Subject: Hand-worked french fry cutter

Hello,

We supply snack bars, canteens and small hotel kitchens. Many of them still cut their fries with a knife, which is slow and gives uneven sticks. We want a hand-worked french fry cutter that turns a whole potato into sticks with one stroke of a handle. We expect to sell 20,000 a year. It is a mid-priced product: cost matters, but it has to survive years of daily use.

The sticks should be the trade's 3/8 inch cut, so 9 to 11 mm square. Potatoes run up to 70 mm thick and 140 mm long. Pushing a large, hard one through takes about 750 N, and our customers' staff should never need more than 200 N at the handle for it. The sticks must come right out, with nothing left to pick from the cutter. People will also lean on the handle with the full 200 N at either end of its travel, and nothing may break.

It stands on smooth steel or stone counters that nobody will drill, often with no edge in reach for a clamp. It must stay put through the whole stroke, yet come off by hand at the end of the shift. Closed, it goes on a shelf space 300 mm wide, 500 mm deep and 400 mm high. One person carries it there every day, so please keep it to 5.8 kg.

The work is wet, with starch and salt about, and the cutter is washed by hand every day in hot water and detergent. Everything that touches the potato must come off for washing without tools, and must suit food contact.

Please send us a proposal with the weak points named.

Regards

---

### What one stroke has to do

The brief sets three load cases.

- **Cutting:** 750 N at the pusher, anywhere in the stroke, from at most 200 N at the hand.
- **Leaning on the stops:** 200 N at the handle, multiplied by the drive's ratio at each end.
- **Tipping:** 200 N at an upright handle tries to turn the cutter over.

A 140 mm potato needs that much free length in front of the grid. The pusher must then travel on through the grid to clear the sticks.

### Layout

| Choice | Taken | Alternative, and why it loses |
|---|---|---|
| Direction | Potato lies down | Upright, with 100 mm below for a bowl, the lever's pivot alone sits 100 + 19 + 288 = 407 mm up. The shelf allows 400. |
| Drive | Lever, crank and two links | A rack gives an even ratio, but needs 170 mm of teeth and a large toothed sector, all in starch. |
| Grid | Two blade sets notched into each other | Two plain layers are 26 mm deep instead of 13. The studs and the stroke then grow by 13. |
| Rods | Three: left, right, below | A fourth, on top, would lie over the tray where the potato goes in. |
| Hold | Four suction cups | Plain feet rely on weight. Even with all 56 N acting over the full 275 mm between the feet, that resists 15 N·m. Tipping is 103 N·m. |

The grid and pusher stand on one corner, so a V tray centres the potato sideways.

### Grid and studs

Openings of 10 mm with 0.8 mm blades give a pitch of 10.8. Seven openings would span 74.8 mm, only 2.4 to spare each side of a 70 mm potato; eight span 85.6.

Each set of blades takes about 375 N. Under a 70 mm potato the middle blade carries about a fifth of that, 72 N, over an 85.6 mm span. The moment is 36 × (42.8 − 17.5) = 910 N·mm. An edge-notched blade has 4.4 mm left behind its notch, so the stress is 910 / (0.8 × 4.4² / 6) = 350 MPa. That calls for hardened 420 stainless. The cross blades' notch roots lie on the tension side; their peak is estimated at 535 MPa, still to be tested.

The pusher has 64 studs, one per opening. Closed, they reach 1.3 mm past the blades' spines and clear the blades' faces by at least 1.2.

### Getting 750 N from one arm

The crank is 100 mm and the hand works 440 mm from the pivot. The pivot lies 64 below the upper rods, which keeps the links within 12° of level. The ratio is 440 × cos(link angle) / (distance from pivot to link line):

- open: 440 × 0.985 / 49.7 = 8.7
- least, 60 mm before the end: 440 × 0.98 / 100 = 4.3
- closed: 440 / 69.3 = 6.3

So 750 N takes 750 / 4.3 = 174 N, before friction. A 120 mm crank would need about 214 N and fail.

Leaning on the stops gives 200 × 8.7 = 1,740 N open and 1,270 N closed. In compression each link carries 635 N. It buckles at π² × 193,000 × 40.5 / 175² = 2,500 N.

The lever turns on a steel tube that its bolt clamps between two lugs, so nothing runs on a thread. With 0.2 mm of play in a hub 116 long, the grip tilts by 0.2 × 440 / 116 = 0.8 mm to either side, besides 1 mm of end play.

### Keeping the carriage straight

The links push at the middle of the carriage, level with the upper rods. A 70 mm potato lies 11 mm below that line, and the resulting 8 N·m is taken by two sleeves 50 mm long. The rods are 220 between the stands, so the stroke is 170 and the sleeves themselves are the stops.

During the cut the links press down with up to 158 N. At mid-span each 11.9 mm rod bends by 79 × 220³ / (48 × 193,000 × 984) = 0.09 mm.

### Pieces and processes at 20,000 a year

| Piece (count) | Material | Process | What it asks of the shape |
|---|---|---|---|
| Front stand (1) | aluminium A356 | sand cast, machined, powder coated | draft, rounded edges, raised seats |
| Back stand, lever, carriage (1 each) | ductile iron GJS-400-15 | sand cast, machined, powder coated | draft, rounded edges, raised seats |
| Link mount (1) | cast iron | sand cast, machined, powder coated | draft, rounded edges |
| Blade frame (1) | aluminium A356 | gravity die cast, slots sawn, chrome plated | slots that run right through |
| Blades, cross blades (7 each) | stainless 420 | stamped, hardened, ground | straight edge, notches wider than the sheet |
| Pusher (1) | aluminium AlSi12(Fe) | pressure die cast, tapped | tapered studs, ribbed back |
| Rods (3) | stainless 303 | turned, ground | a stud at each end |
| Links, keepers (2 each) | stainless 304 | blanked | flat, round ends |
| Tray (1) | stainless 304 | blanked, bent | one bend |
| Pivot sleeve (1) | stainless 304 | sawn from tube, faced | 1 mm longer than the hub |
| Suction cups (4) | TPE | moulded over a bolt | cored neck, thin rim |

The back stand is 15 mm thick against the front's 11. At the open stop each lug pushes it with 820 N, 60 mm below the section under the upper rods: 820 × 60 / (25 × 15² / 6) = 52 MPa. At 11 mm it would nearly double.

The front stand is aluminium to save weight. Even if its two legs alone hold the 200 N at an upright handle, each takes 100 N over 101.5 mm of height and its cup's pull of 187 N, 20 mm out: 13,900 / (22 × 11² / 6) = 31 MPa. As cast, A356 yields at about 80.

Three lock nuts hold the front stand to the rods, sunk in recesses in the blade frame's back, so the wing nuts hold only the grid. If they held the stand too, it would be loose whenever the grid is off, and a push on the handle would drive it off the rods. At the closed stop the two upper lock nuts sit opposite the sleeves and bear 635 N each. The recesses leave about 22 MPa in the frame's corners during the cut.

### Bought parts

All fasteners are stainless: M8 wing nuts and pivot bolt, lock nuts from M5 to M8, shoulder screws 8 × 25 for the links, M5 thumb screws and cup bolts, and small screws and washers. The links' nuts seat on the screws' shoulders, so tightening them leaves the joints free.

### Order of assembly

1. Fix the rods in the back stand with washers and lock nuts.
2. Screw link mount and pusher to the carriage, and slide it onto the upper rods.
3. Add the front stand and its three lock nuts, then slide in the tray. Tighten these nuts by only 4 N·m beyond their own drag, or the rods' shoulders bite into the aluminium.
4. Fill the blade frame: blades, cross blades, keepers. Fit it with the wing nuts.
5. Put the sleeve in the lever, and the lever between the lugs; fit the pivot bolt, then the links.
6. Bolt on the cups.

### Check against the brief

| Target | Verdict |
|---|---|
| Sticks 9 to 11 mm | Met: 10 |
| Potato 70 × 140 | Met: window 85.6, free length 155, of which 143 is open from above for loading |
| 750 N from at most 200 N | Not shown: 174 N by geometry, which leaves 26 N for friction in sleeves and joints. That has to be measured; if it takes more, the lever must be longer |
| Sticks come right out | Studs pass the spines by 1.3; to be tested with potatoes |
| 200 N on either stop | To be tested. Highest worked stress in cast iron: about 90 MPa in the carriage's arms. Common grey iron is brittle and breaks at about 200, so carriage, lever and back stand are cast in ductile iron, which yields at about 250 |
| Stays put, comes off by hand | To be tested: 200 × 513 / 275 = 373 N on two cups, about 30 kPa of vacuum each |
| Shelf 300 × 500 × 400 | Met: 255 × 429 × 325 |
| 5.8 kg | Not shown: the estimate is 5.7 kg. With the front stand in iron it would be 6.3; aluminium saves 0.14 dm³ × (7.2 − 2.7) = 0.6 kg. The cutter has to be weighed, as the estimate may be out by more than the 0.1 kg to spare; any excess must come off the iron castings |
| Washing without tools | Met: three wing nuts and two thumb screws free grid, pusher and tray |
| Food contact | Open: what the bare aluminium pusher gives off to wet potato has to be measured. It is cast in AlSi12(Fe), with at most 0.1% copper, as the usual A380 holds 3 to 4%. The frame's chrome plating needs the same measurement |
| Years of daily use, wet and salty | Open: an endurance run with daily washing must show the sleeves' wear, the blades' fatigue at their notches and the corrosion of bare iron and aluminium |
| Mid price | Not costed |

Other weak points:

- The sleeves' bores are bare iron and need drying and a little food-grade oil. We have yet to ask whether the kitchens' staff will do that every day; if not, the bores need rustproof bushes, which aren't in the model yet.
- Open, the cutter takes up 755 mm of length, and the lever swings 550 mm high.

design.py (build123d, millimetres) builds the pieces and their assembly, and ends with product, the parts list, where each made piece names the folder of its shop programs. Its other words: bodies: what moves as one, the first standing still; joins: how the copies of a body hold; joints: a tree, each at 0 in the pose drawn; holds_by: the pair that keeps a setting, or hand, or load; stops: copies that meet at the end of a range; loops: pins that close a linkage; order: each copy with the way it comes from, and how far; show: about six seconds of the product at work; yearly: how many are made in a year; spec: the ratings, loads, sizes and flows of such a product.

FILE: design.py
"""Lever french fry cutter with an 8 x 8 blade grid and four suction feet."""
from math import acos, asin, atan2, degrees, hypot, radians, sin, sqrt, tan

from build123d import *


UP = (Align.CENTER, Align.CENTER, Align.MIN)
DOWN = (Align.CENTER, Align.CENTER, Align.MAX)
LEAST_DRAFT, DIE_DRAFT, SAND_DRAFT, CORE_DRAFT = 1, 1.5, 2, 3
M3, M3_CORE, M5, M5_CORE, M6 = 3, 2.5, 5, 4.2, 6
M3_CLEAR, M5_CLEAR, M6_CLEAR, M8_PIN = 3.4, 5.5, 6.6, 8.2  # clearance holes; the close one takes M8 shanks and 8 mm shoulders
M8_WASHER, M6_WASHER, M5_WASHER = (8.4, 16, 1.6), (6.4, 12, 1.6), (5.3, 10, 1)  # ISO 7089: bore, outside, thickness
PIN_WASHER = (8, 15, 2)  # ISO 8738
M3_HEAD = 6.72  # ISO 10642

# Grid
CELLS, OPENING, BLADE_T = 8, 10, 0.8
PITCH = OPENING + BLADE_T
BLADE_AT = [(k - CELLS / 2) * PITCH for k in range(1, CELLS)]
BLADE_L, BLADE_W, BEVEL, TANG_W, TANG_L = 117, 13, 10, 6.5, 16  # narrow tangs keep the frame's slots shallow
NOTCH_W, EDGE_NOTCH, SPINE_NOTCH = 1, 8.6, 4.8  # the round roots bear on each other; more metal stays behind the bevel
SUNK = 0.2  # edges and keepers lie this far inside the frame's back
SLOT_W, SLOT_DEPTH = BLADE_T + 0.1, TANG_W + SUNK
FRAME, FRAME_R, FRAME_DRAFT = 118, 8.5, 2
FRAME_T, FRAME_HOLE = 19, 8.5
NUT_RECESS_D, NUT_RECESS = 15.6, 9.7  # clears the lock nuts that hold the front stand
WINDOW = CELLS * PITCH - BLADE_T
KEEPER_L, KEEPER_W, KEEPER_T, KEEPER_PLAY = 76, 10, 2.5, 0.3
KEEPER_AT, RECESS = (FRAME + WINDOW) / 4, KEEPER_T + SUNK
KEEPER_SPAN, KEEPER_TAP, KEEPER_DRILL = 5 * PITCH, 6.5, 8.5
KEEPER_HOLES = [(x, y) for x in (-KEEPER_AT, KEEPER_AT) for y in (-KEEPER_SPAN / 2, KEEPER_SPAN / 2)]

# Pusher
PUSHER, PUSHER_R, PUSHER_BASE, STUD_H = 82, 5, 10, 16
STUD_D, EDGE_STUD, CORNER_STUD_D, CORNER_STUD_AT = 7.2, (7.6, 4.2), 5.2, 37
TIP_RING, TIP_GROOVE, TIP_DEPTH = (4, 1.6), (4.4, 1.2), 0.4
PUSHER_WALL, RIB_PITCH, RIB_T, PUSHER_BOSS_D = 3, 2.5 * PITCH, 2, 10
THUMB_X = RIB_PITCH * sqrt(2)
THUMB_AT = [(RIB_PITCH, -RIB_PITCH), (-RIB_PITCH, RIB_PITCH)]
THUMB_TAP, THUMB_DRILL = 9, 10.5  # depths for M5
EDGE_GAP = 1.5

# Rods
AXIS_Z, ROD_OFFSET = 137, 70
ROD_AT = [(-ROD_OFFSET, 0), (ROD_OFFSET, 0), (0, -ROD_OFFSET)]
SLEEVE_BORE, SLEEVE_D, SLEEVE_L, STROKE = 12, 23, 50, 170
ROD_D, ROD_L = SLEEVE_BORE - 0.1, SLEEVE_L + STROKE
ROD_THREAD, ROD_PITCH, ROD_CHAMFER, CENTRE_D = 8, 1.25, 0.8, 2.5
FRONT_STUD, REAR_STUD, THREAD_L = 42, 35, 20
FRONT_THREAD_L = 30  # takes the front stand's lock nut behind the wing nut
STUD_HOLE, STUD_MOUTH = 8.5, 9.1  # reamed H7 in both stands, and chamfered to clear the pilot's root
PILOT_D, PILOT_L, PILOT_ROOT = STUD_HOLE - 0.03, 10, 0.4  # the pilots' close fit sets the rods' spacing
FLATS, FLATS_L, FLATS_R = 6, 7, 3  # a spanner holds the rear tip while the lock nut goes on

# Stands: x across, y up from the cutting axis, z outward from the parting
WEB, BACK_WEB = 5.5, 7.5  # half thickness as cast; the back stand bears the lever's pull
BOSS_D, BOSS_H = 16, 1  # the rods' seats are machined and left bare
SEAT, BACK_SEAT = WEB + BOSS_H, BACK_WEB + BOSS_H
EDGE_R, SHOULDER_R, CROTCH_R = 1.5, 10, 3.5
CUP_H, FOOT_X, FOOT_REACH = 35.5, 81.5, 20
FOOT_T, FOOT_R, FOOT_EDGE_R, TOE = 7, 14, 3, 15.5
SOLE = CUP_H - AXIS_Z
INSTEP = SOLE + FOOT_T
SHOULDER, WAIST, CALF, CROTCH_X = (84.5, 0.5), (76, -38), (58, -75), 51.5  # on the legs' arcs
FRONT_KEEL, BACK_KEEL = (91.5, 12), (88, 5)  # depth and radius of the lowest corner
STAND_WINDOW, STAND_R, PLATE_SEAT = 86, 3, 114
TRAY_T, TRAY_LEG, TRAY_BEND, TRAY_CORNER, TRAY_PLAY = 0.8, 60, 6, 3, 1.5
TONGUE_LEG, TONGUE_L = 47, 2 * BACK_WEB + TRAY_PLAY  # the tray's narrow end lies right across the back stand
STOP_R, STOP_H, STOP_AT = 5, 4, 54  # they meet the tray's shoulders
RAMP, RAMP_R, RAMP_L, RAMP_SLOPE, RAMP_AT = (20, 16), 6.5, 15, 20, 28  # they lift the tray off the lower rod
TRAY_SEAT = WINDOW / 2 + TRAY_T
VEE = TRAY_SEAT * sqrt(2)
FRONT_TOP = [(0, 85, 10)]  # corners: x, y, radius
BACK_TOP = [(74, 11, 10), (59, 11, 9), (59, 59 - VEE, 4), (0, -VEE, TRAY_BEND)]
LUG_T, LUG_ROOT, LUG_R, LUG_FLAT, PIVOT_REACH = 9, (14, 23), 10.5, 13, 46

# Lever, about its pivot: x to the rear, y up
PIVOT_Z, HUB_L, HUB_D, HUB_END_D = 73, 116, 27, 22
TUBE_D, TUBE_WALL, TUBE_L, HUB_BORE = 12, 1.5, HUB_L + 1, 12.2  # the pivot sleeve, which the bolt clamps between the lugs
LUG_X = (TUBE_L + LUG_T) / 2
SHANK_T, SHANK_R = 12, 4
SHANK_FOOT, SHANK_END = (10, 7), 18
KNEE_OUT, KNEE_IN = (-49, 91, 90), (-66, 66, 60)  # corners: x, y, radius
CRANK, EYE_D = 100, 26  # with the links it gives 4.3 to 1 at the least, rising to 6.3 at the end of the cut
GRIP_ROOT, GRIP_RISE, GRIP_L = (-305, 198), 25, 114
GRIP = [(0, 5.5), (12, 8), (23, 10.7), (32, 11), (48, 12.7), (78, 15.7), (102, 11.3)]  # along, radius

# Slide and links
CARRIAGE, CARRIAGE_T, ARM_W, ARM_T, ARM_FROM = PUSHER - 2, 7, 22, 8, 27  # the plate closes the pusher's pockets
PAD_H, SPOT_D, SPOT_H = 2.5, 12, 0.5  # seats behind the plate
MOUNT_BASE, MOUNT_T, MOUNT_EYE, MOUNT_R, MOUNT_SCREW = (50, 22), 7, 18, 9, 17
MOUNT_AT = [(0, -MOUNT_SCREW), (0, MOUNT_SCREW)]
LINK, LINK_W, LINK_T, SIDE_PLAY = 175, 18, 3, 0.25
SHOULDER_L, RELIEF = 25, 2  # ISO 7379 screws 8 x 25: their nuts seat on the shoulder and leave the links free
LINK_X = (SHOULDER_L - PIN_WASHER[2]) / 2 - LINK_T  # a washer covers the relief under the head, so both links bear in full
EYE_W = 2 * (LINK_X - SIDE_PLAY)

# Suction cup
CUP_D, NECK_D, SKIRT_H, SKIRT_MID, RIM = 92, 27.5, 18, (31, 11.8), 1.2
PIP_D, PIP_AT, PIP_H = 7, 34, 22.5
DOME_H, CUP_BOLT_Z = 14, 25.5
POCKETS, POCKET_D, POCKET_AT, POCKET_DEPTH = 8, 4.5, 9.1, 17

CUP_TURNS, WING_TURNS = (10, -10, 6, -46), (64, 74, 42)

# Places along the product, from the back of the blade frame
FRONT_Y = SEAT
ROD_Y = 2 * SEAT
BACK_Y = ROD_Y + ROD_L + BACK_SEAT
TRAY_L = BACK_Y + BACK_WEB
PUSHER_Y = EDGE_GAP + PUSHER_BASE
CARRIAGE_Y = PUSHER_Y + CARRIAGE_T
SLEEVE_NOSE = CARRIAGE_Y - ROD_Y
MOUNT_Y = CARRIAGE_Y + PAD_H
PIVOT = Vector(0, BACK_Y + PIVOT_REACH, PIVOT_Z)
WRIST = Vector(0, MOUNT_Y + MOUNT_EYE, AXIS_Z)


def crank_angle(travel):
    """The crank's rise from the forward level, with the carriage drawn back by travel."""
    run, rise = PIVOT.Y - WRIST.Y - travel, WRIST.Z - PIVOT.Z
    span = hypot(run, rise)
    return degrees(atan2(rise, run) + acos((CRANK**2 + span**2 - LINK**2) / (2 * CRANK * span)))


def link_rise(travel):
    return degrees(asin((PIVOT_Z + CRANK * sin(radians(crank_angle(travel))) - AXIS_Z) / LINK))


EYE = Vector(-CRANK, 0).rotate(Axis.Z, -crank_angle(0))
CRANK_PIN = PIVOT + (0, EYE.X, EYE.Y)
SWING = crank_angle(STROKE) - crank_angle(0)
LINK_SWING = SWING + link_rise(STROKE) - link_rise(0)


def nearest(sketch, x, y):
    return sketch.vertices().sort_by_distance((x, y, 0))[0]


def foot_plan():
    """A foot seen from above, about its bolt; it widens toward the leg."""
    with BuildSketch() as plan:
        with BuildLine():
            nose = CenterArc((0, 0), FOOT_R, 180 + CORE_DRAFT, 180 - 2 * CORE_DRAFT)
            left = PolarLine(nose @ 0, FOOT_REACH - WEB / 2, 90 + CORE_DRAFT)
            right = PolarLine(nose @ 1, FOOT_REACH - WEB / 2, 90 - CORE_DRAFT)
            Line(left @ 1, right @ 1)
        make_face()
    return plan.sketch


def stand_window():
    """The front stand's opening, notched on its lower sides for the tray."""
    notch = TRAY_LEG + 2 * STAND_R
    step = notch / sqrt(2)
    with BuildSketch() as window:
        RectangleRounded(STAND_WINDOW, STAND_WINDOW, STAND_R, rotation=45)
        with Locations((0, step - VEE)):
            RectangleRounded(notch, notch, STAND_R, rotation=45)
        fillet([nearest(window, side * step, step - VEE) for side in (-1, 1)], STAND_R)
    return window.sketch


def stand(top, keel, web, window=None):
    """What both stands share: a web on two curved legs, two feet and three rod bosses."""
    depth, keel_r = keel
    crotch = (CROTCH_X, CROTCH_X - depth)
    plan = foot_plan()
    with BuildPart() as foot:
        with BuildSketch(Plane((FOOT_X, SOLE, FOOT_REACH), x_dir=(1, 0, 0), z_dir=(0, 1, 0))):
            add(plan)
        extrude(amount=FOOT_T)
        fillet(foot.edges().filter_by(lambda e: e.center().Z > WEB), FOOT_EDGE_R)
        mirror(about=Plane.YZ)
    with BuildPart() as part:
        with BuildSketch() as outline:
            with BuildLine():
                Polyline(SHOULDER, *[corner[:2] for corner in top])
                ThreePointArc(SHOULDER, WAIST, (FOOT_X + TOE, INSTEP))
                Polyline((FOOT_X + TOE, INSTEP), (FOOT_X + TOE, SOLE - WEB), (FOOT_X - TOE, SOLE - WEB), (FOOT_X - TOE, INSTEP))
                ThreePointArc((FOOT_X - TOE, INSTEP), CALF, crotch)
                Line(crotch, (0, -depth))
                mirror(about=Plane.YZ)
            make_face()
            for x, y, radius in [*top, (*SHOULDER, SHOULDER_R), (*crotch, CROTCH_R), (0, -depth, keel_r),
                                 (FOOT_X + TOE, INSTEP, STAND_R), (FOOT_X - TOE, INSTEP, STAND_R)]:
                fillet([nearest(outline, side, y) for side in {x, -x}], radius)
            if window:
                add(window, mode=Mode.SUBTRACT)
        extrude(amount=web)
        draft(part.faces() - part.faces().filter_by(Axis.Z), Plane.XY, SAND_DRAFT)
        fillet(part.faces().sort_by(Axis.Z)[-1].edges(), EDGE_R)
        mirror(about=Plane.XY)
        split(bisect_by=Plane.ZX.offset(SOLE))  # milled soles
        add(foot.part)
        with BuildSketch(), Locations(ROD_AT):
            Circle(BOSS_D / 2)
        extrude(amount=-web - BOSS_H, taper=SAND_DRAFT, both=not window)
        with Locations(Plane.ZX.offset(INSTEP)), Locations((FOOT_REACH, -FOOT_X), (FOOT_REACH, FOOT_X)):
            Hole(M5_CLEAR / 2, FOOT_T)
    return part.part


def make_front_stand():
    window = stand_window()
    body = stand(FRONT_TOP, FRONT_KEEL, WEB, window)
    with BuildPart() as part:
        add(body)
        with BuildSketch(Plane.XY.offset(WEB)):  # milled seat of the blade frame
            RectangleRounded(PLATE_SEAT, PLATE_SEAT, FRAME_R, rotation=45)
            RectangleRounded(2 * (TRAY_SEAT + 2), 2 * (TRAY_SEAT + 2), FRAME_R, rotation=45, mode=Mode.SUBTRACT)
        extrude(amount=SEAT - WEB, taper=SAND_DRAFT)
        with Locations(ROD_AT), Locations(Pos(Z=-SEAT) * Rot(X=180)):
            CounterSinkHole(STUD_HOLE / 2, STUD_MOUTH / 2, counter_sink_angle=90)
    return part.part


def back_lug():
    """A pivot lug as cast, standing on the parting."""
    with BuildPart() as lug:
        with BuildSketch():
            Rectangle(*LUG_ROOT)
        extrude(amount=PIVOT_REACH + LUG_R, taper=LEAST_DRAFT)
        fillet(lug.edges().filter_by(Axis.X).group_by(Axis.Z)[-1], LUG_R)
    return lug.part


def stop_and_ramp():
    """The tray's guides on one flank of the V, which lies along the x axis."""
    with BuildPart() as part:
        with BuildSketch(), Locations((RAMP_AT, -RAMP[1] / 2)):
            RectangleRounded(*RAMP, RAMP_R)
        extrude(amount=-BACK_WEB, taper=SAND_DRAFT)
        extrude(part.faces().sort_by(Axis.Z)[0], RAMP_L, taper=RAMP_SLOPE)
        with BuildSketch(), Locations((STOP_AT, STOP_H - STOP_R)):
            Circle(STOP_R)
        extrude(amount=BACK_WEB, taper=SAND_DRAFT, both=True)
    return part.part


def make_back_stand():
    body, lug = stand(BACK_TOP, BACK_KEEL, BACK_WEB), back_lug()
    guides = Pos(0, -VEE) * Rot(Z=45) * stop_and_ramp()
    with BuildPart() as part:
        add(guides)
        mirror(about=Plane.YZ)
        add(body)
        with Locations((-LUG_X, PIVOT_Z - AXIS_Z), (LUG_X, PIVOT_Z - AXIS_Z)):
            add(lug)
            with Locations((-LUG_T, 0, PIVOT_REACH), (LUG_T, 0, PIVOT_REACH)):  # bare flats for sleeve and washers
                Box(LUG_T, 2 * LUG_FLAT, 2 * LUG_FLAT, mode=Mode.SUBTRACT)
        with Locations(Plane((0, PIVOT_Z - AXIS_Z, PIVOT_REACH), z_dir=(1, 0, 0))):
            Hole(M8_PIN / 2)
        with Locations(ROD_AT), Locations(Pos(Z=-BACK_SEAT) * Rot(X=180)):
            CounterSinkHole(STUD_HOLE / 2, STUD_MOUTH / 2, counter_sink_angle=90)
    return part.part


def rod_end(stud):
    """Radius and height over the shoulder: pilot, lead-in, M8 stud, chamfer and lathe centre."""
    return [(ROD_D / 2, 0), (PILOT_D / 2, 0), (PILOT_D / 2, PILOT_L), (ROD_THREAD / 2, PILOT_L + ROD_CHAMFER),
            (ROD_THREAD / 2, stud - ROD_CHAMFER), (ROD_THREAD / 2 - ROD_CHAMFER, stud),
            (CENTRE_D / 2, stud), (0, stud - CENTRE_D / 2 / tan(radians(30)))]


def make_rod():
    tip = Pos(Z=-ROD_L - REAR_STUD)
    with BuildPart() as part:
        with BuildSketch(Plane.XZ) as section:
            Polygon(*rod_end(FRONT_STUD), *[(r, -ROD_L - z) for r, z in reversed(rod_end(REAR_STUD))], align=None)
            fillet([nearest(section, PILOT_D / 2, z) for z in (0, -ROD_L)], PILOT_ROOT)
        revolve(axis=Axis.Z)
        with BuildSketch(tip * Plane.XZ), PolarLocations(FLATS / 2 + FLATS_R, 2):
            SlotOverall(2 * FLATS_L, 2 * FLATS_R, rotation=90)
        extrude(amount=ROD_D / 2, both=True, mode=Mode.SUBTRACT)
    return part.part


def frame_casting():
    """The blade frame before it is machined: a solid ring, with no hollow for juice. Its back lies on z = 0."""
    with BuildPart() as part:
        with BuildSketch():
            RectangleRounded(FRAME, FRAME, FRAME_R)
        extrude(amount=FRAME_T, taper=FRAME_DRAFT)
        fillet(part.edges().group_by(Axis.Z)[-1], 0.6)
        with BuildSketch():
            RectangleRounded(WINDOW, WINDOW, 0.5)
        extrude(amount=FRAME_T, taper=-FRAME_DRAFT, mode=Mode.SUBTRACT)
    return part.part


def make_blade_frame():
    casting = frame_casting()
    with BuildPart() as part:
        add(casting)
        with PolarLocations(ROD_OFFSET, 3, 135, 270):
            Hole(FRAME_HOLE / 2)
            Cylinder(NUT_RECESS_D / 2, NUT_RECESS, align=UP, mode=Mode.SUBTRACT)
        with BuildSketch(), PolarLocations(KEEPER_AT, 2):  # recesses that the keepers fill
            SlotOverall(KEEPER_L + KEEPER_PLAY, KEEPER_W + KEEPER_PLAY, rotation=90)
        extrude(amount=RECESS, mode=Mode.SUBTRACT)
        with PolarLocations(0, 2, 0, 180), GridLocations(PITCH, 0, CELLS - 1, 1):  # the tangs fill the slots from end to end
            Box(SLOT_W, FRAME + 2, SLOT_DEPTH, align=UP, mode=Mode.SUBTRACT)
        with Locations(KEEPER_HOLES):  # tapped for the keepers' screws
            Cylinder(M3 / 2, RECESS + KEEPER_TAP, align=UP, mode=Mode.SUBTRACT)
            Cylinder(M3_CORE / 2, RECESS + KEEPER_DRILL, align=UP, mode=Mode.SUBTRACT)
    return part.part


def make_keeper():
    """A flush strip across the cross blades' tangs; they hold the other blades down."""
    with BuildPart() as part:
        with BuildSketch():
            SlotOverall(KEEPER_L, KEEPER_W, rotation=90)
        extrude(amount=KEEPER_T)
        with Locations((0, 0, KEEPER_T)), GridLocations(0, KEEPER_SPAN, 1, 2):
            CounterSinkHole(M3_CLEAR / 2, M3_HEAD / 2, counter_sink_angle=90)
    return part.part


def blade(notched_at, depth, keepers=()):
    """The spine lies at x = 0 and the edge, bevelled on both sides, at x = BLADE_W."""
    heel = BLADE_W - BLADE_T / 2 / tan(radians(BEVEL))
    with BuildPart() as part:
        with BuildSketch(Plane.XZ):
            Polygon((0, -BLADE_T / 2), (heel, -BLADE_T / 2), (BLADE_W, 0), (heel, BLADE_T / 2), (0, BLADE_T / 2), align=None)
        extrude(amount=BLADE_L / 2, both=True)
        with BuildSketch():
            with Locations([(notched_at, y) for y in BLADE_AT]):
                SlotOverall(2 * depth, NOTCH_W)
            with GridLocations(0, BLADE_L, 1, 2):  # the spine steps back to the tangs
                RectangleRounded(2 * (BLADE_W - TANG_W), 2 * TANG_L, NOTCH_W / 2)
            for y in keepers:
                with Locations((BLADE_W, y)):
                    RectangleRounded(2 * KEEPER_T, KEEPER_W + NOTCH_W, NOTCH_W / 2)
        extrude(amount=BLADE_T, both=True, mode=Mode.SUBTRACT)
    return part.part


def make_blade():
    return blade(BLADE_W, EDGE_NOTCH)


def make_cross_blade():
    return blade(0, SPINE_NOTCH, (-KEEPER_AT, KEEPER_AT))


def pusher_casting():
    """The pusher before its holes are tapped; its back lies on z = 0."""
    inner = GridLocations(PITCH, PITCH, CELLS - 2, CELLS - 2).locations
    border = [Rot(Z=90 * side) * Pos(x + PITCH / 2, (CELLS - 1) * PITCH / 2) for side in range(4) for x in BLADE_AT[:-1]]
    with BuildPart() as part:
        with BuildSketch():
            RectangleRounded(PUSHER, PUSHER, PUSHER_R)
        extrude(amount=PUSHER_BASE, taper=DIE_DRAFT)
        with BuildSketch() as pockets:  # ribbed back with two bosses
            Rectangle(PUSHER - 2 * PUSHER_WALL, PUSHER - 2 * PUSHER_WALL)
            with PolarLocations(0, 2, 0, 180), GridLocations(RIB_PITCH, 0, 3, 1):
                Rectangle(RIB_T, PUSHER, mode=Mode.SUBTRACT)
            with Locations(THUMB_AT):
                Circle(PUSHER_BOSS_D / 2, mode=Mode.SUBTRACT)
            fillet(pockets.vertices(), 1.5)
        extrude(amount=PUSHER_BASE - PUSHER_WALL, taper=CORE_DRAFT, mode=Mode.SUBTRACT)
        fillet(part.edges(Select.LAST).group_by(Axis.Z)[-1], 0.8)
        with BuildSketch(Plane.XY.offset(PUSHER_BASE)):  # a stud for each opening
            with Locations(inner):
                Circle(STUD_D / 2)
            with Locations(border):
                SlotOverall(*EDGE_STUD)
            with GridLocations(2 * CORNER_STUD_AT, 2 * CORNER_STUD_AT, 2, 2):
                Circle(CORNER_STUD_D / 2)
        extrude(amount=STUD_H, taper=CORE_DRAFT)
        fillet(part.edges(Select.LAST).group_by(Axis.Z)[0], 0.5)
        with BuildSketch(Plane.XY.offset(PUSHER_BASE + STUD_H)):  # rings and grooves in the tips
            with Locations(inner):
                Circle(TIP_RING[0] / 2)
                Circle(TIP_RING[1] / 2, mode=Mode.SUBTRACT)
            with Locations(border):
                SlotOverall(*TIP_GROOVE)
        extrude(amount=-TIP_DEPTH, mode=Mode.SUBTRACT)
    return part.part


def make_pusher():
    casting = pusher_casting()
    with BuildPart() as part:
        add(casting)
        with Locations(THUMB_AT):  # tapped for the thumb screws
            Cylinder(M5 / 2, THUMB_TAP, align=UP, mode=Mode.SUBTRACT)
            Cylinder(M5_CORE / 2, THUMB_DRILL, align=UP, mode=Mode.SUBTRACT)
    return part.part

def make_carriage():
    """The back of the plate lies on z = 0; the pusher's side is +z."""
    with BuildPart() as part:
        with BuildSketch():
            RectangleRounded(CARRIAGE, CARRIAGE, PUSHER_R, rotation=45)
        extrude(amount=CARRIAGE_T, taper=SAND_DRAFT)
        with BuildSketch(), PolarLocations((ARM_FROM + ROD_OFFSET) / 2, 2):
            RectangleRounded(ROD_OFFSET - ARM_FROM, ARM_W, 4)
        extrude(amount=ARM_T / 2, both=True, taper=SAND_DRAFT)
        for length in (SLEEVE_NOSE, SLEEVE_NOSE - SLEEVE_L):
            with BuildSketch(), Locations(ROD_AT[:2]):
                Circle(SLEEVE_D / 2)
            extrude(amount=length, taper=DIE_DRAFT)
        with BuildSketch():  # pad for the link mount
            SlotOverall(*MOUNT_BASE, rotation=90)
        extrude(amount=-PAD_H, taper=SAND_DRAFT)
        with Locations(ROD_AT[:2]):
            Hole(SLEEVE_BORE / 2)
        with Locations(MOUNT_AT):
            Hole(M6 / 2)  # tapped for ISO 7045 screws
        with Locations(Pos(Z=-ARM_T / 2) * Rot(X=180)), Locations((-THUMB_X, 0), (THUMB_X, 0)):
            CounterBoreHole(M5_CLEAR / 2, SPOT_D / 2, ARM_T / 2 - SPOT_H)
    return part.part


def mount_lug():
    """The link mount's lug seen along its bolt."""
    with BuildSketch() as lug:
        with BuildLine():
            nose = CenterArc((0, MOUNT_EYE), MOUNT_R, SAND_DRAFT, 180 - 2 * SAND_DRAFT)
            right = PolarLine(nose @ 0, MOUNT_EYE - MOUNT_T / 2, SAND_DRAFT - 90)
            left = PolarLine(nose @ 1, MOUNT_EYE - MOUNT_T / 2, -SAND_DRAFT - 90)
            Line(left @ 1, right @ 1)
        make_face()
    return lug.sketch

def make_link_mount():
    lug = mount_lug()
    with BuildPart() as part:
        with BuildSketch():
            SlotOverall(*MOUNT_BASE, rotation=90)
        extrude(amount=MOUNT_T, taper=SAND_DRAFT)
        with BuildSketch(Plane.YZ):
            add(lug)
        extrude(amount=EYE_W / 2, both=True)
        with Locations(MOUNT_AT):
            Hole(M6_CLEAR / 2)
        with Locations(Plane.YZ), Locations((0, MOUNT_EYE)):
            Hole(M8_PIN / 2)
    return part.part


def make_link():
    with BuildPart() as part:
        with BuildSketch():
            SlotCenterToCenter(LINK, LINK_W, rotation=90)
            with GridLocations(0, LINK, 1, 2):
                Circle(M8_PIN / 2, mode=Mode.SUBTRACT)
        extrude(amount=LINK_T)
    return part.part


def make_lever():
    grip = Plane(Pos(*GRIP_ROOT) * Rot(Z=180 - GRIP_RISE))
    upper, lower = (grip.from_local_coords((GRIP[3][0], side * SHANK_END / 2)) for side in (-1, 1))
    with BuildPart() as part:
        with BuildSketch() as shank:
            Polygon(SHANK_FOOT, KNEE_OUT[:2], upper, lower, KNEE_IN[:2], -Vector(SHANK_FOOT), align=None)
            for x, y, radius in (KNEE_OUT, KNEE_IN):
                fillet(nearest(shank, x, y), radius)
        extrude(amount=SHANK_T / 2, taper=SAND_DRAFT)
        fillet(part.faces().sort_by(Axis.Z)[-1].edges(), SHANK_R)
        Cone(HUB_D / 2, HUB_END_D / 2, HUB_L / 2, align=UP)
        with BuildSketch(), Locations(EYE):
            Circle(EYE_D / 2)
        extrude(amount=EYE_W / 2, taper=SAND_DRAFT)
        mirror(about=Plane.XY)
        with BuildSketch(grip):
            with BuildLine():
                Spline(*GRIP, (GRIP_L, 0), tangents=[(1, 0.2), (0, -1)])
                Polyline((GRIP_L, 0), (0, 0), GRIP[0])
            make_face()
        revolve(axis=Axis(grip.origin, grip.x_dir))
        Hole(HUB_BORE / 2)
        with Locations(EYE):
            Hole(M8_PIN / 2)
    return part.part


def make_pivot_sleeve():
    """The lever turns on it, clear of the bolt's thread; it also props the lugs apart under the cut."""
    with BuildPart() as part:
        Cylinder(TUBE_D / 2, TUBE_L)
        Hole(TUBE_D / 2 - TUBE_WALL)
    return part.part


def make_tray():
    """The outer corner of the V lies on the z axis, the tongue's end on z = 0. It slides out at the front once the cutting plate is off."""
    with BuildPart() as part:
        with BuildSketch() as section:
            Rectangle(TRAY_LEG, TRAY_T, align=Align.MIN)
            Rectangle(TRAY_T, TRAY_LEG, align=Align.MIN)
            fillet(nearest(section, TRAY_T, TRAY_T), TRAY_BEND)
            fillet(nearest(section, 0, 0), TRAY_BEND + TRAY_T)
        extrude(amount=TRAY_L)
        with Locations((TONGUE_LEG, 0), (0, TONGUE_LEG)):
            Box(TRAY_LEG, TRAY_LEG, TONGUE_L, align=Align.MIN, mode=Mode.SUBTRACT)
        fillet(part.edges().filter_by(lambda e: abs(e.length - TRAY_T) < 0.01), TRAY_CORNER)
    return part.part


def make_suction_cup():
    bolt = make_cup_bolt()
    neck_top = NECK_D / 2 - (CUP_H - SKIRT_H) * tan(radians(LEAST_DRAFT))
    lip = (CUP_D / 2 - 0.1, RIM)
    with BuildPart() as part:
        with BuildSketch(Plane.XZ) as section:
            with BuildLine():
                Polyline(lip, (CUP_D / 2, 0), (0, 0), (0, CUP_H), (neck_top, CUP_H), (NECK_D / 2, SKIRT_H))
                ThreePointArc((NECK_D / 2, SKIRT_H), SKIRT_MID, lip)
            make_face()
            fillet(nearest(section, NECK_D / 2, SKIRT_H), 1.5)
            fillet(nearest(section, neck_top, CUP_H), 0.6)
        revolve(axis=Axis.Z)
        with BuildSketch(Plane.XY.offset(PIP_H)), Locations((0, PIP_AT)):  # release pip
            Circle(PIP_D / 2)
        extrude(amount=-PIP_H + RIM, taper=-LEAST_DRAFT)
        with BuildSketch(Plane.XZ):  # vacuum dome
            with BuildLine():
                TangentArc((0, DOME_H), (CUP_D / 2 - RIM, 0), tangent=(1, 0))
                Polyline((CUP_D / 2 - RIM, 0), (0, 0), (0, DOME_H))
            make_face()
        revolve(axis=Axis.Z, mode=Mode.SUBTRACT)
        with BuildSketch(Plane.XY.offset(CUP_H)), PolarLocations(POCKET_AT, POCKETS, 180 / POCKETS):
            Circle(POCKET_D / 2)
        extrude(amount=-POCKET_DEPTH, taper=LEAST_DRAFT, mode=Mode.SUBTRACT)
        add(CUP_BOLT * bolt, mode=Mode.SUBTRACT)
    return part.part


def hexagon(flats, height):
    with BuildPart() as part:
        Cylinder(flats / sqrt(3), height, align=UP)
        chamfer(part.edges().filter_by(GeomType.CIRCLE), 0.06 * flats)
        with BuildSketch():
            RegularPolygon(flats / 2 - 0.01, 6, major_radius=False)
        extrude(amount=height, mode=Mode.INTERSECT)
    return part.part


def screw(head, d, length):
    with BuildPart() as part:
        Cylinder(d / 2, length, align=DOWN)
        chamfer(part.edges().sort_by(Axis.Z)[0], 0.6)
        add(head)
    return part.part


def lock_nut(d, flats, height, collar):
    body = hexagon(flats, height)
    with BuildPart() as part:
        add(body)
        with Locations((0, 0, height)):
            Cylinder(0.47 * flats, collar, align=UP)
        fillet(part.edges().sort_by(Axis.Z)[-1], collar / 2)
        Hole(d / 2)
    return part.part


def make_cup_bolt():
    """Its flange anchors it in the soft neck."""
    flats = hexagon(8, 5.4)
    with BuildPart() as head:
        add(flats)
        Cylinder(5.9, 1, align=UP)
        with Locations((0, 0, 1)):
            Cone(5.9, 3.8, 0.9, align=UP)
    return screw(head.part, 5, 25)


def make_link_bolt():
    """The shoulder's end lies on z = 0."""
    with BuildPart() as part:
        with BuildSketch(Plane.XZ):  # thread, neck, shoulder, relief, head
            Polygon((0, -11), (2.4, -11), (3, -10.4), (3, -2.6), (2.3, -2.6), (2.3, 0), (4, 0), (4, SHOULDER_L - RELIEF),
                    (3.75, SHOULDER_L - RELIEF), (3.75, SHOULDER_L), (6.5, SHOULDER_L), (6.5, SHOULDER_L + 5),
                    (6, SHOULDER_L + 5.5), (0, SHOULDER_L + 5.5), align=None)
        revolve(axis=Axis.Z)
        with BuildSketch(part.faces().sort_by(Axis.Z)[-1]):
            RegularPolygon(2, 6, major_radius=False)
        extrude(amount=-3.3, mode=Mode.SUBTRACT)
    return part.part


def make_pivot_bolt():
    return screw(hexagon(13, 5.3), 8, 150)


def pan_screw(d, length, head_d, head_h):
    with BuildPart() as head:
        Cylinder(head_d / 2, head_h, align=UP)
        fillet(head.edges().sort_by(Axis.Z)[-1], 0.4 * d)
        with Locations((0, 0, head_h)), PolarLocations(0, 2, 0, 180):  # cross recess
            Box(d, d / 5, 0.6 * head_h, align=DOWN, mode=Mode.SUBTRACT)
    return screw(head.part, d, length)


def make_keeper_screw():
    with BuildPart() as head:
        Cone(M3 / 2, M3_HEAD / 2, (M3_HEAD - M3) / 2, align=DOWN)
    with BuildPart() as part:
        add(screw(head.part, M3, 8))
        with BuildSketch():
            RegularPolygon(1, 6, major_radius=False)
        extrude(amount=-1.3, mode=Mode.SUBTRACT)
    return part.part


def make_thumb_screw():
    with BuildPart() as head:
        with Locations((0, 0, 9.5)):
            Cylinder(10, 4)
            chamfer(head.edges().filter_by(GeomType.CIRCLE), 0.5)
            with PolarLocations(10, 57):
                Box(0.6, 0.6, 4, rotation=(0, 0, 45), mode=Mode.SUBTRACT)
        Cylinder(5, 8, align=UP)
    return screw(head.part, 5, 16)


def make_wing_nut():
    with BuildPart() as part:
        with BuildSketch(Plane.XZ) as wing:
            Polygon((4.4, 0.8), (9.3, 1.4), (15.5, 9.6), (15.5, 16), (10.5, 16), (5.5, 5.2), (4.4, 5.2), align=None)
            fillet(wing.vertices().filter_by(lambda v: v.Y > 6), 1.8)
        extrude(amount=1.5, both=True)
        fillet(part.edges().group_by(Axis.Y)[0] + part.edges().group_by(Axis.Y)[-1], 0.75)
        mirror(about=Plane.YZ)
        Cone(6.75, 5.5, 5.5, align=UP)
        Hole(4)
    return part.part


def make_washer(bore, outside, thickness):
    with BuildPart() as part:
        Cylinder(outside / 2, thickness, align=UP)
        Hole(bore / 2)
    return part.part


CUP_BOLT = Pos(Z=CUP_BOLT_Z) * Rot(X=180)


def forward(y):
    """On the cutting axis, with z toward the outlet."""
    return Pos(0, y, AXIS_Z) * Rot(X=90)


def rearward(y):
    return forward(y) * Rot(Y=180)


def across(point, x):
    """On a cross bolt's axis at x, with z outward."""
    return Pos(x, point.Y, point.Z) * Rot(Y=90 if x > 0 else -90)


if __name__ == "__main__":
    rod, link, cup, cup_bolt = make_rod(), make_link(), make_suction_cup(), make_cup_bolt()
    first_blade, cross_blade, keeper = make_blade(), make_cross_blade(), make_keeper()
    washer, link_washer, small_washer, pin_washer = (make_washer(*size) for size in (M8_WASHER, M6_WASHER, M5_WASHER, PIN_WASHER))
    cup_nut, link_nut, m8_nut = lock_nut(5, 8, 4.7, 1.5), lock_nut(6, 10, 5.2, 1.8), lock_nut(8, 13, 6.8, 2.4)
    link_bolt, thumb_screw, wing_nut = make_link_bolt(), make_thumb_screw(), make_wing_nut()
    mount_screw, keeper_screw = pan_screw(M6, 16, 12, 4.6), make_keeper_screw()
    diamond = Rot(Z=45)
    slots = [Pos(x, 0, SUNK + BLADE_W) * Rot(Y=90) for x in BLADE_AT]
    feet = [Pos(x, y) for y in (FRONT_Y - FOOT_REACH, BACK_Y + FOOT_REACH) for x in (-FOOT_X, FOOT_X)]
    cups = [foot * Rot(Z=turn) for foot, turn in zip(feet, CUP_TURNS)]
    wings = [Pos(at) * Rot(Z=turn) for at, turn in zip(ROD_AT, WING_TURNS)]
    cheek, link_cheek = LUG_X + LUG_T / 2, LINK_X + LINK_T
    assembly = Compound(children=[
        forward(FRONT_Y) * make_front_stand(),  # Front stand-1
        rearward(BACK_Y) * make_back_stand(),  # Back stand-1
        *[forward(ROD_Y) * Pos(at) * rod for at in ROD_AT],  # Rod
        *[rearward(BACK_Y + BACK_SEAT) * Pos(at) * washer for at in ROD_AT],  # Washer
        *[rearward(BACK_Y + BACK_SEAT + M8_WASHER[2]) * Pos(at) * m8_nut for at in ROD_AT],  # Rod nut
        *[forward(0) * Pos(at) * m8_nut for at in ROD_AT],  # Rod nut
        forward(0) * diamond * make_blade_frame(),  # Blade frame-1
        *[forward(0) * diamond * slot * first_blade for slot in slots],  # Blade
        *[forward(0) * diamond * Rot(Z=90) * slot * cross_blade for slot in slots],  # Cross blade
        *[forward(-RECESS) * diamond * Pos(x, 0) * Rot(X=180) * keeper for x in (-KEEPER_AT, KEEPER_AT)],  # Keeper
        *[forward(-SUNK) * diamond * Pos(at) * Rot(X=180) * keeper_screw for at in KEEPER_HOLES],  # Keeper screw
        *[forward(-FRAME_T) * Pos(at) * washer for at in ROD_AT],  # Washer
        *[forward(-FRAME_T - M8_WASHER[2]) * wing * wing_nut for wing in wings],  # Wing nut
        forward(TRAY_L) * Pos(0, -VEE) * diamond * make_tray(),  # Tray-1
        forward(CARRIAGE_Y) * make_carriage(),  # Carriage-1
        forward(PUSHER_Y) * diamond * make_pusher(),  # Pusher-1
        *[rearward(CARRIAGE_Y + SPOT_H) * Pos(x, 0) * small_washer for x in (-THUMB_X, THUMB_X)],  # Small washer
        *[rearward(CARRIAGE_Y + SPOT_H + M5_WASHER[2]) * Pos(x, 0) * thumb_screw for x in (-THUMB_X, THUMB_X)],  # Thumb screw
        rearward(MOUNT_Y) * make_link_mount(),  # Link mount-1
        *[rearward(MOUNT_Y + MOUNT_T) * Pos(at) * mount_screw for at in MOUNT_AT],  # Mount screw
        Pos(PIVOT) * Plane.YZ.location * make_lever(),  # Lever-1
        Pos(PIVOT) * Plane.YZ.location * make_pivot_sleeve(),  # Pivot sleeve-1
        *[across(PIVOT, x) * washer for x in (-cheek, cheek)],  # Washer
        across(PIVOT, cheek + M8_WASHER[2]) * make_pivot_bolt(),  # Pivot bolt-1
        across(PIVOT, -cheek - M8_WASHER[2]) * m8_nut,  # Pivot nut-1
        *[across((WRIST + CRANK_PIN) / 2, side * LINK_X) * Rot(Z=side * link_rise(0)) * link for side in (-1, 1)],  # Link
        *[across(pin, link_cheek) * pin_washer for pin in (WRIST, CRANK_PIN)],  # Pin washer
        *[across(pin, SHOULDER_L - link_cheek) * Pos(Z=-SHOULDER_L) * link_bolt for pin in (WRIST, CRANK_PIN)],  # Link bolt
        *[across(pin, -link_cheek) * link_washer for pin in (WRIST, CRANK_PIN)],  # Link washer
        *[across(pin, -link_cheek - M6_WASHER[2]) * link_nut for pin in (WRIST, CRANK_PIN)],  # Link nut
        *[place * cup for place in cups],  # Suction cup
        *[place * CUP_BOLT * cup_bolt for place in cups],  # Cup bolt
        *[foot * Pos(Z=CUP_H + FOOT_T) * cup_nut for foot in feet],  # Cup nut
    ])


def copies(name, first, last):
    return [f"{name}-{k}" for k in range(first, last + 1)]


def thread(male, d, pitch, start, end, at=(0, 0)):
    return {"male": male, "d": d, "pitch": pitch, "from": [*at, start], "to": [*at, end]}


def put(names, way, travel):
    return {"put": names, "from": way, "travel": travel}


ORANGE = "#fb7d0c paint"
STAINLESS = {"material": "stainless steel 304", "finish": "stainless steel"}
FRONT, REAR, LEFT, RIGHT, ABOVE, BELOW = [0, -1, 0], [0, 1, 0], [-1, 0, 0], [1, 0, 0], [0, 0, 1], [0, 0, -1]

product = {
    "name": "Lever french fry cutter",
    "yearly": 20000,
    "pieces": {
        "Front stand": {"folder": "front_stand", "material": "aluminium A356", "finish": ORANGE},
        "Back stand": {"folder": "back_stand", "material": "cast iron GJS-400-15", "finish": ORANGE},
        "Lever": {"folder": "lever", "material": "cast iron GJS-400-15", "finish": ORANGE},
        "Carriage": {"folder": "carriage", "material": "cast iron GJS-400-15", "finish": ORANGE,
                     "threads": [thread(False, 6, 1, -PAD_H, CARRIAGE_T, at) for at in MOUNT_AT]},
        "Link mount": {"folder": "link_mount", "material": "cast iron", "finish": ORANGE},
        "Rod": {"folder": "rod", "material": "stainless steel 303", "finish": "stainless steel",
                "threads": [thread(True, ROD_THREAD, ROD_PITCH, FRONT_STUD, FRONT_STUD - FRONT_THREAD_L),
                            thread(True, ROD_THREAD, ROD_PITCH, -ROD_L - REAR_STUD, THREAD_L - ROD_L - REAR_STUD)]},
        "Blade frame": {"folder": "blade_frame", "material": "aluminium A356", "finish": "chrome",
                        "threads": [thread(False, M3, 0.5, RECESS, RECESS + KEEPER_TAP, at) for at in KEEPER_HOLES]},
        "Keeper": {"folder": "keeper", **STAINLESS},
        "Blade": {"folder": "blade", "material": "stainless steel 420", "finish": "stainless steel"},
        "Cross blade": {"folder": "cross_blade", "material": "stainless steel 420", "finish": "stainless steel"},
        "Pusher": {"folder": "pusher", "material": "aluminium AlSi12(Fe)", "finish": "aluminium",
                   "threads": [thread(False, 5, 0.8, 0, THUMB_TAP, at) for at in THUMB_AT]},
        "Link": {"folder": "link", **STAINLESS},
        "Pivot sleeve": {"folder": "pivot_sleeve", **STAINLESS},
        "Tray": {"folder": "tray", **STAINLESS},
        "Suction cup": {"folder": "suction_cup", "material": "TPE", "finish": "#858d98 plastic"},
        "Cup bolt": {"bought": "hex flange bolt M5 x 25, stainless, DIN 6921", **STAINLESS, "grams": 6,
                     "threads": [thread(True, 5, 0.8, -9, -25)]},
        "Link bolt": {"bought": "shoulder screw 8 x 25, M6, ISO 7379, stainless", **STAINLESS, "grams": 17,
                      "threads": [thread(True, 6, 1, -2.6, -11)]},
        "Pivot bolt": {"bought": "hexagon bolt ISO 4014 M8 x 150", **STAINLESS, "grams": 63, "threads": [thread(True, 8, 1.25, -122, -150)]},
        "Mount screw": {"bought": "pan head screw ISO 7045 M6 x 16 with nylon locking patch", **STAINLESS, "grams": 6,
                        "threads": [thread(True, 6, 1, 0, -16)]},
        "Keeper screw": {"bought": "ISO10642 M3x8", **STAINLESS},
        "Thumb screw": {"bought": "knurled thumb screw M5 x 16, with collar, head 20 x 11.5", **STAINLESS, "grams": 16,
                        "threads": [thread(True, 5, 0.8, 0, -16)]},
        "Wing nut": {"bought": "wing nut, American form, M8, span 31, stainless", **STAINLESS, "grams": 8,
                     "threads": [thread(False, 8, 1.25, 0, 5.5)]},
        "Rod nut": {"bought": "ISO7040 M8", **STAINLESS},
        "Pivot nut": {"bought": "ISO7040 M8", **STAINLESS},
        "Link nut": {"bought": "ISO7040 M6", **STAINLESS},
        "Cup nut": {"bought": "ISO7040 M5", **STAINLESS},
        "Washer": {"bought": "ISO7089 M8", **STAINLESS},
        "Pin washer": {"bought": "washer for pins ISO 8738, 8 x 15 x 2, stainless", **STAINLESS, "grams": 2},
        "Link washer": {"bought": "ISO7089 M6", **STAINLESS},
        "Small washer": {"bought": "ISO7089 M5", **STAINLESS},
    },
    "bodies": {
        "frame": ["Front stand-1", "Back stand-1"],
        "lever": ["Lever-1"],
        "links": [*copies("Link", 1, 2),  # the bolts turn freely in links and eyes; they count with the links
                  *copies("Link bolt", 1, 2), *copies("Pin washer", 1, 2), *copies("Link washer", 1, 2), *copies("Link nut", 1, 2)],
        "carriage": ["Carriage-1", "Pusher-1", "Link mount-1", *copies("Mount screw", 1, 2),
                     *copies("Thumb screw", 1, 2), *copies("Small washer", 1, 2)],
    },
    "joins": [
        *[[f"Suction cup-{k}", f"Cup bolt-{k}", "overmould"] for k in range(1, 5)],
        ["Tray-1", "Front stand-1", "rests"], ["Tray-1", "Back stand-1", "rests"],
    ],
    "joints": [  # the hand holds the lever on its way; at either end its weight keeps it on the stop
        {"name": "lever", "type": "hinge", "on": "frame", "moves": "lever", "at": PIVOT, "axis": LEFT, "range": [0, SWING], "holds_by": "hand"},
        {"name": "crank pin", "type": "hinge", "on": "lever", "moves": "links", "at": CRANK_PIN, "axis": LEFT, "range": [-LINK_SWING, 0]},
        {"name": "stroke", "type": "slide", "on": "frame", "moves": "carriage", "at": [ROD_OFFSET, CARRIAGE_Y, AXIS_Z], "axis": REAR, "range": [0, STROKE]},
    ],
    "loops": [{"between": ["links", "carriage"], "at": WRIST, "axis": LEFT}],
    "stops": [  # through the links they also end the lever and the crank pin
        {"joint": "stroke", "at": 0, "between": ["Carriage-1", "Front stand-1"]},
        {"joint": "stroke", "at": STROKE, "between": ["Carriage-1", "Back stand-1"]},
    ],
    "order": [
        {"put": ["Back stand-1"]},
        put(copies("Rod", 1, 3), FRONT, 40),
        put(copies("Washer", 1, 3), REAR, 20),
        put(copies("Rod nut", 1, 3), REAR, 20),
        {"group": "slide", "steps": [
            {"put": ["Carriage-1"]},
            put(["Link mount-1"], REAR, 50),
            put(copies("Mount screw", 1, 2), REAR, 40),
            put(["Pusher-1"], FRONT, 20),
            put(copies("Small washer", 1, 2), REAR, 50),
            put(copies("Thumb screw", 1, 2), REAR, 70)]},
        put(["@slide"], FRONT, 110),
        put(["Front stand-1"], FRONT, 60),
        put(copies("Rod nut", 4, 6), FRONT, 40),
        put(["Tray-1"], FRONT, 300),
        {"group": "cutting plate", "steps": [
            {"put": ["Blade frame-1"]},
            put(copies("Blade", 1, CELLS - 1), REAR, 20),
            put(copies("Cross blade", 1, CELLS - 1), REAR, 20),
            put(copies("Keeper", 1, 2), REAR, 20),
            put(copies("Keeper screw", 1, 4), REAR, 20)]},
        put(["@cutting plate"], FRONT, 40),
        put(copies("Washer", 4, 6), FRONT, 20),
        put(copies("Wing nut", 1, 3), FRONT, 20),
        {"group": "sleeved lever", "steps": [{"put": ["Lever-1"]}, put(["Pivot sleeve-1"], RIGHT, 130)]},
        put(["@sleeved lever"], ABOVE, 160),
        put(["Washer-8"], RIGHT, 30),
        put(["Pivot bolt-1"], RIGHT, 180),
        put(["Washer-7"], LEFT, 30),
        put(["Pivot nut-1"], LEFT, 30),
        put(copies("Link", 1, 2), ABOVE, 200),
        put(copies("Pin washer", 1, 2), RIGHT, 20),
        put(copies("Link bolt", 1, 2), RIGHT, 38),
        put(copies("Link washer", 1, 2), LEFT, 20),
        put(copies("Link nut", 1, 2), LEFT, 20),
        *[step for k in range(1, 5) for step in (  # each cup is moulded round its bolt, not pushed on
            {"group": f"foot {k}", "steps": [{"put": [f"Cup bolt-{k}"]}, put([f"Suction cup-{k}"], BELOW, 30)]},
            put([f"@foot {k}"], BELOW, 30),
            {"put": [f"Cup nut-{k}"], "path": [[0, 0, 10], [(-1) ** k * 60, 0, 0]]})],
    ],

    "show": [
        {"move": {"lever": SWING}, "seconds": 2},
        {"move": {"lever": 0}, "seconds": 1.2},
        {"move": {"lever": SWING}, "seconds": 1.6},
        {"move": {"lever": 0}, "seconds": 1.2},
    ],
    "spec": {
        "grams": 5800,
        "work": [{"drive": "lever", "by": "arm", "out": "stroke", "travel": STROKE, "newtons": 750}],  # a 70 mm potato, with its friction between the blades
        "loads": [{"joint": "lever", "newtons": 200}],
    },
}
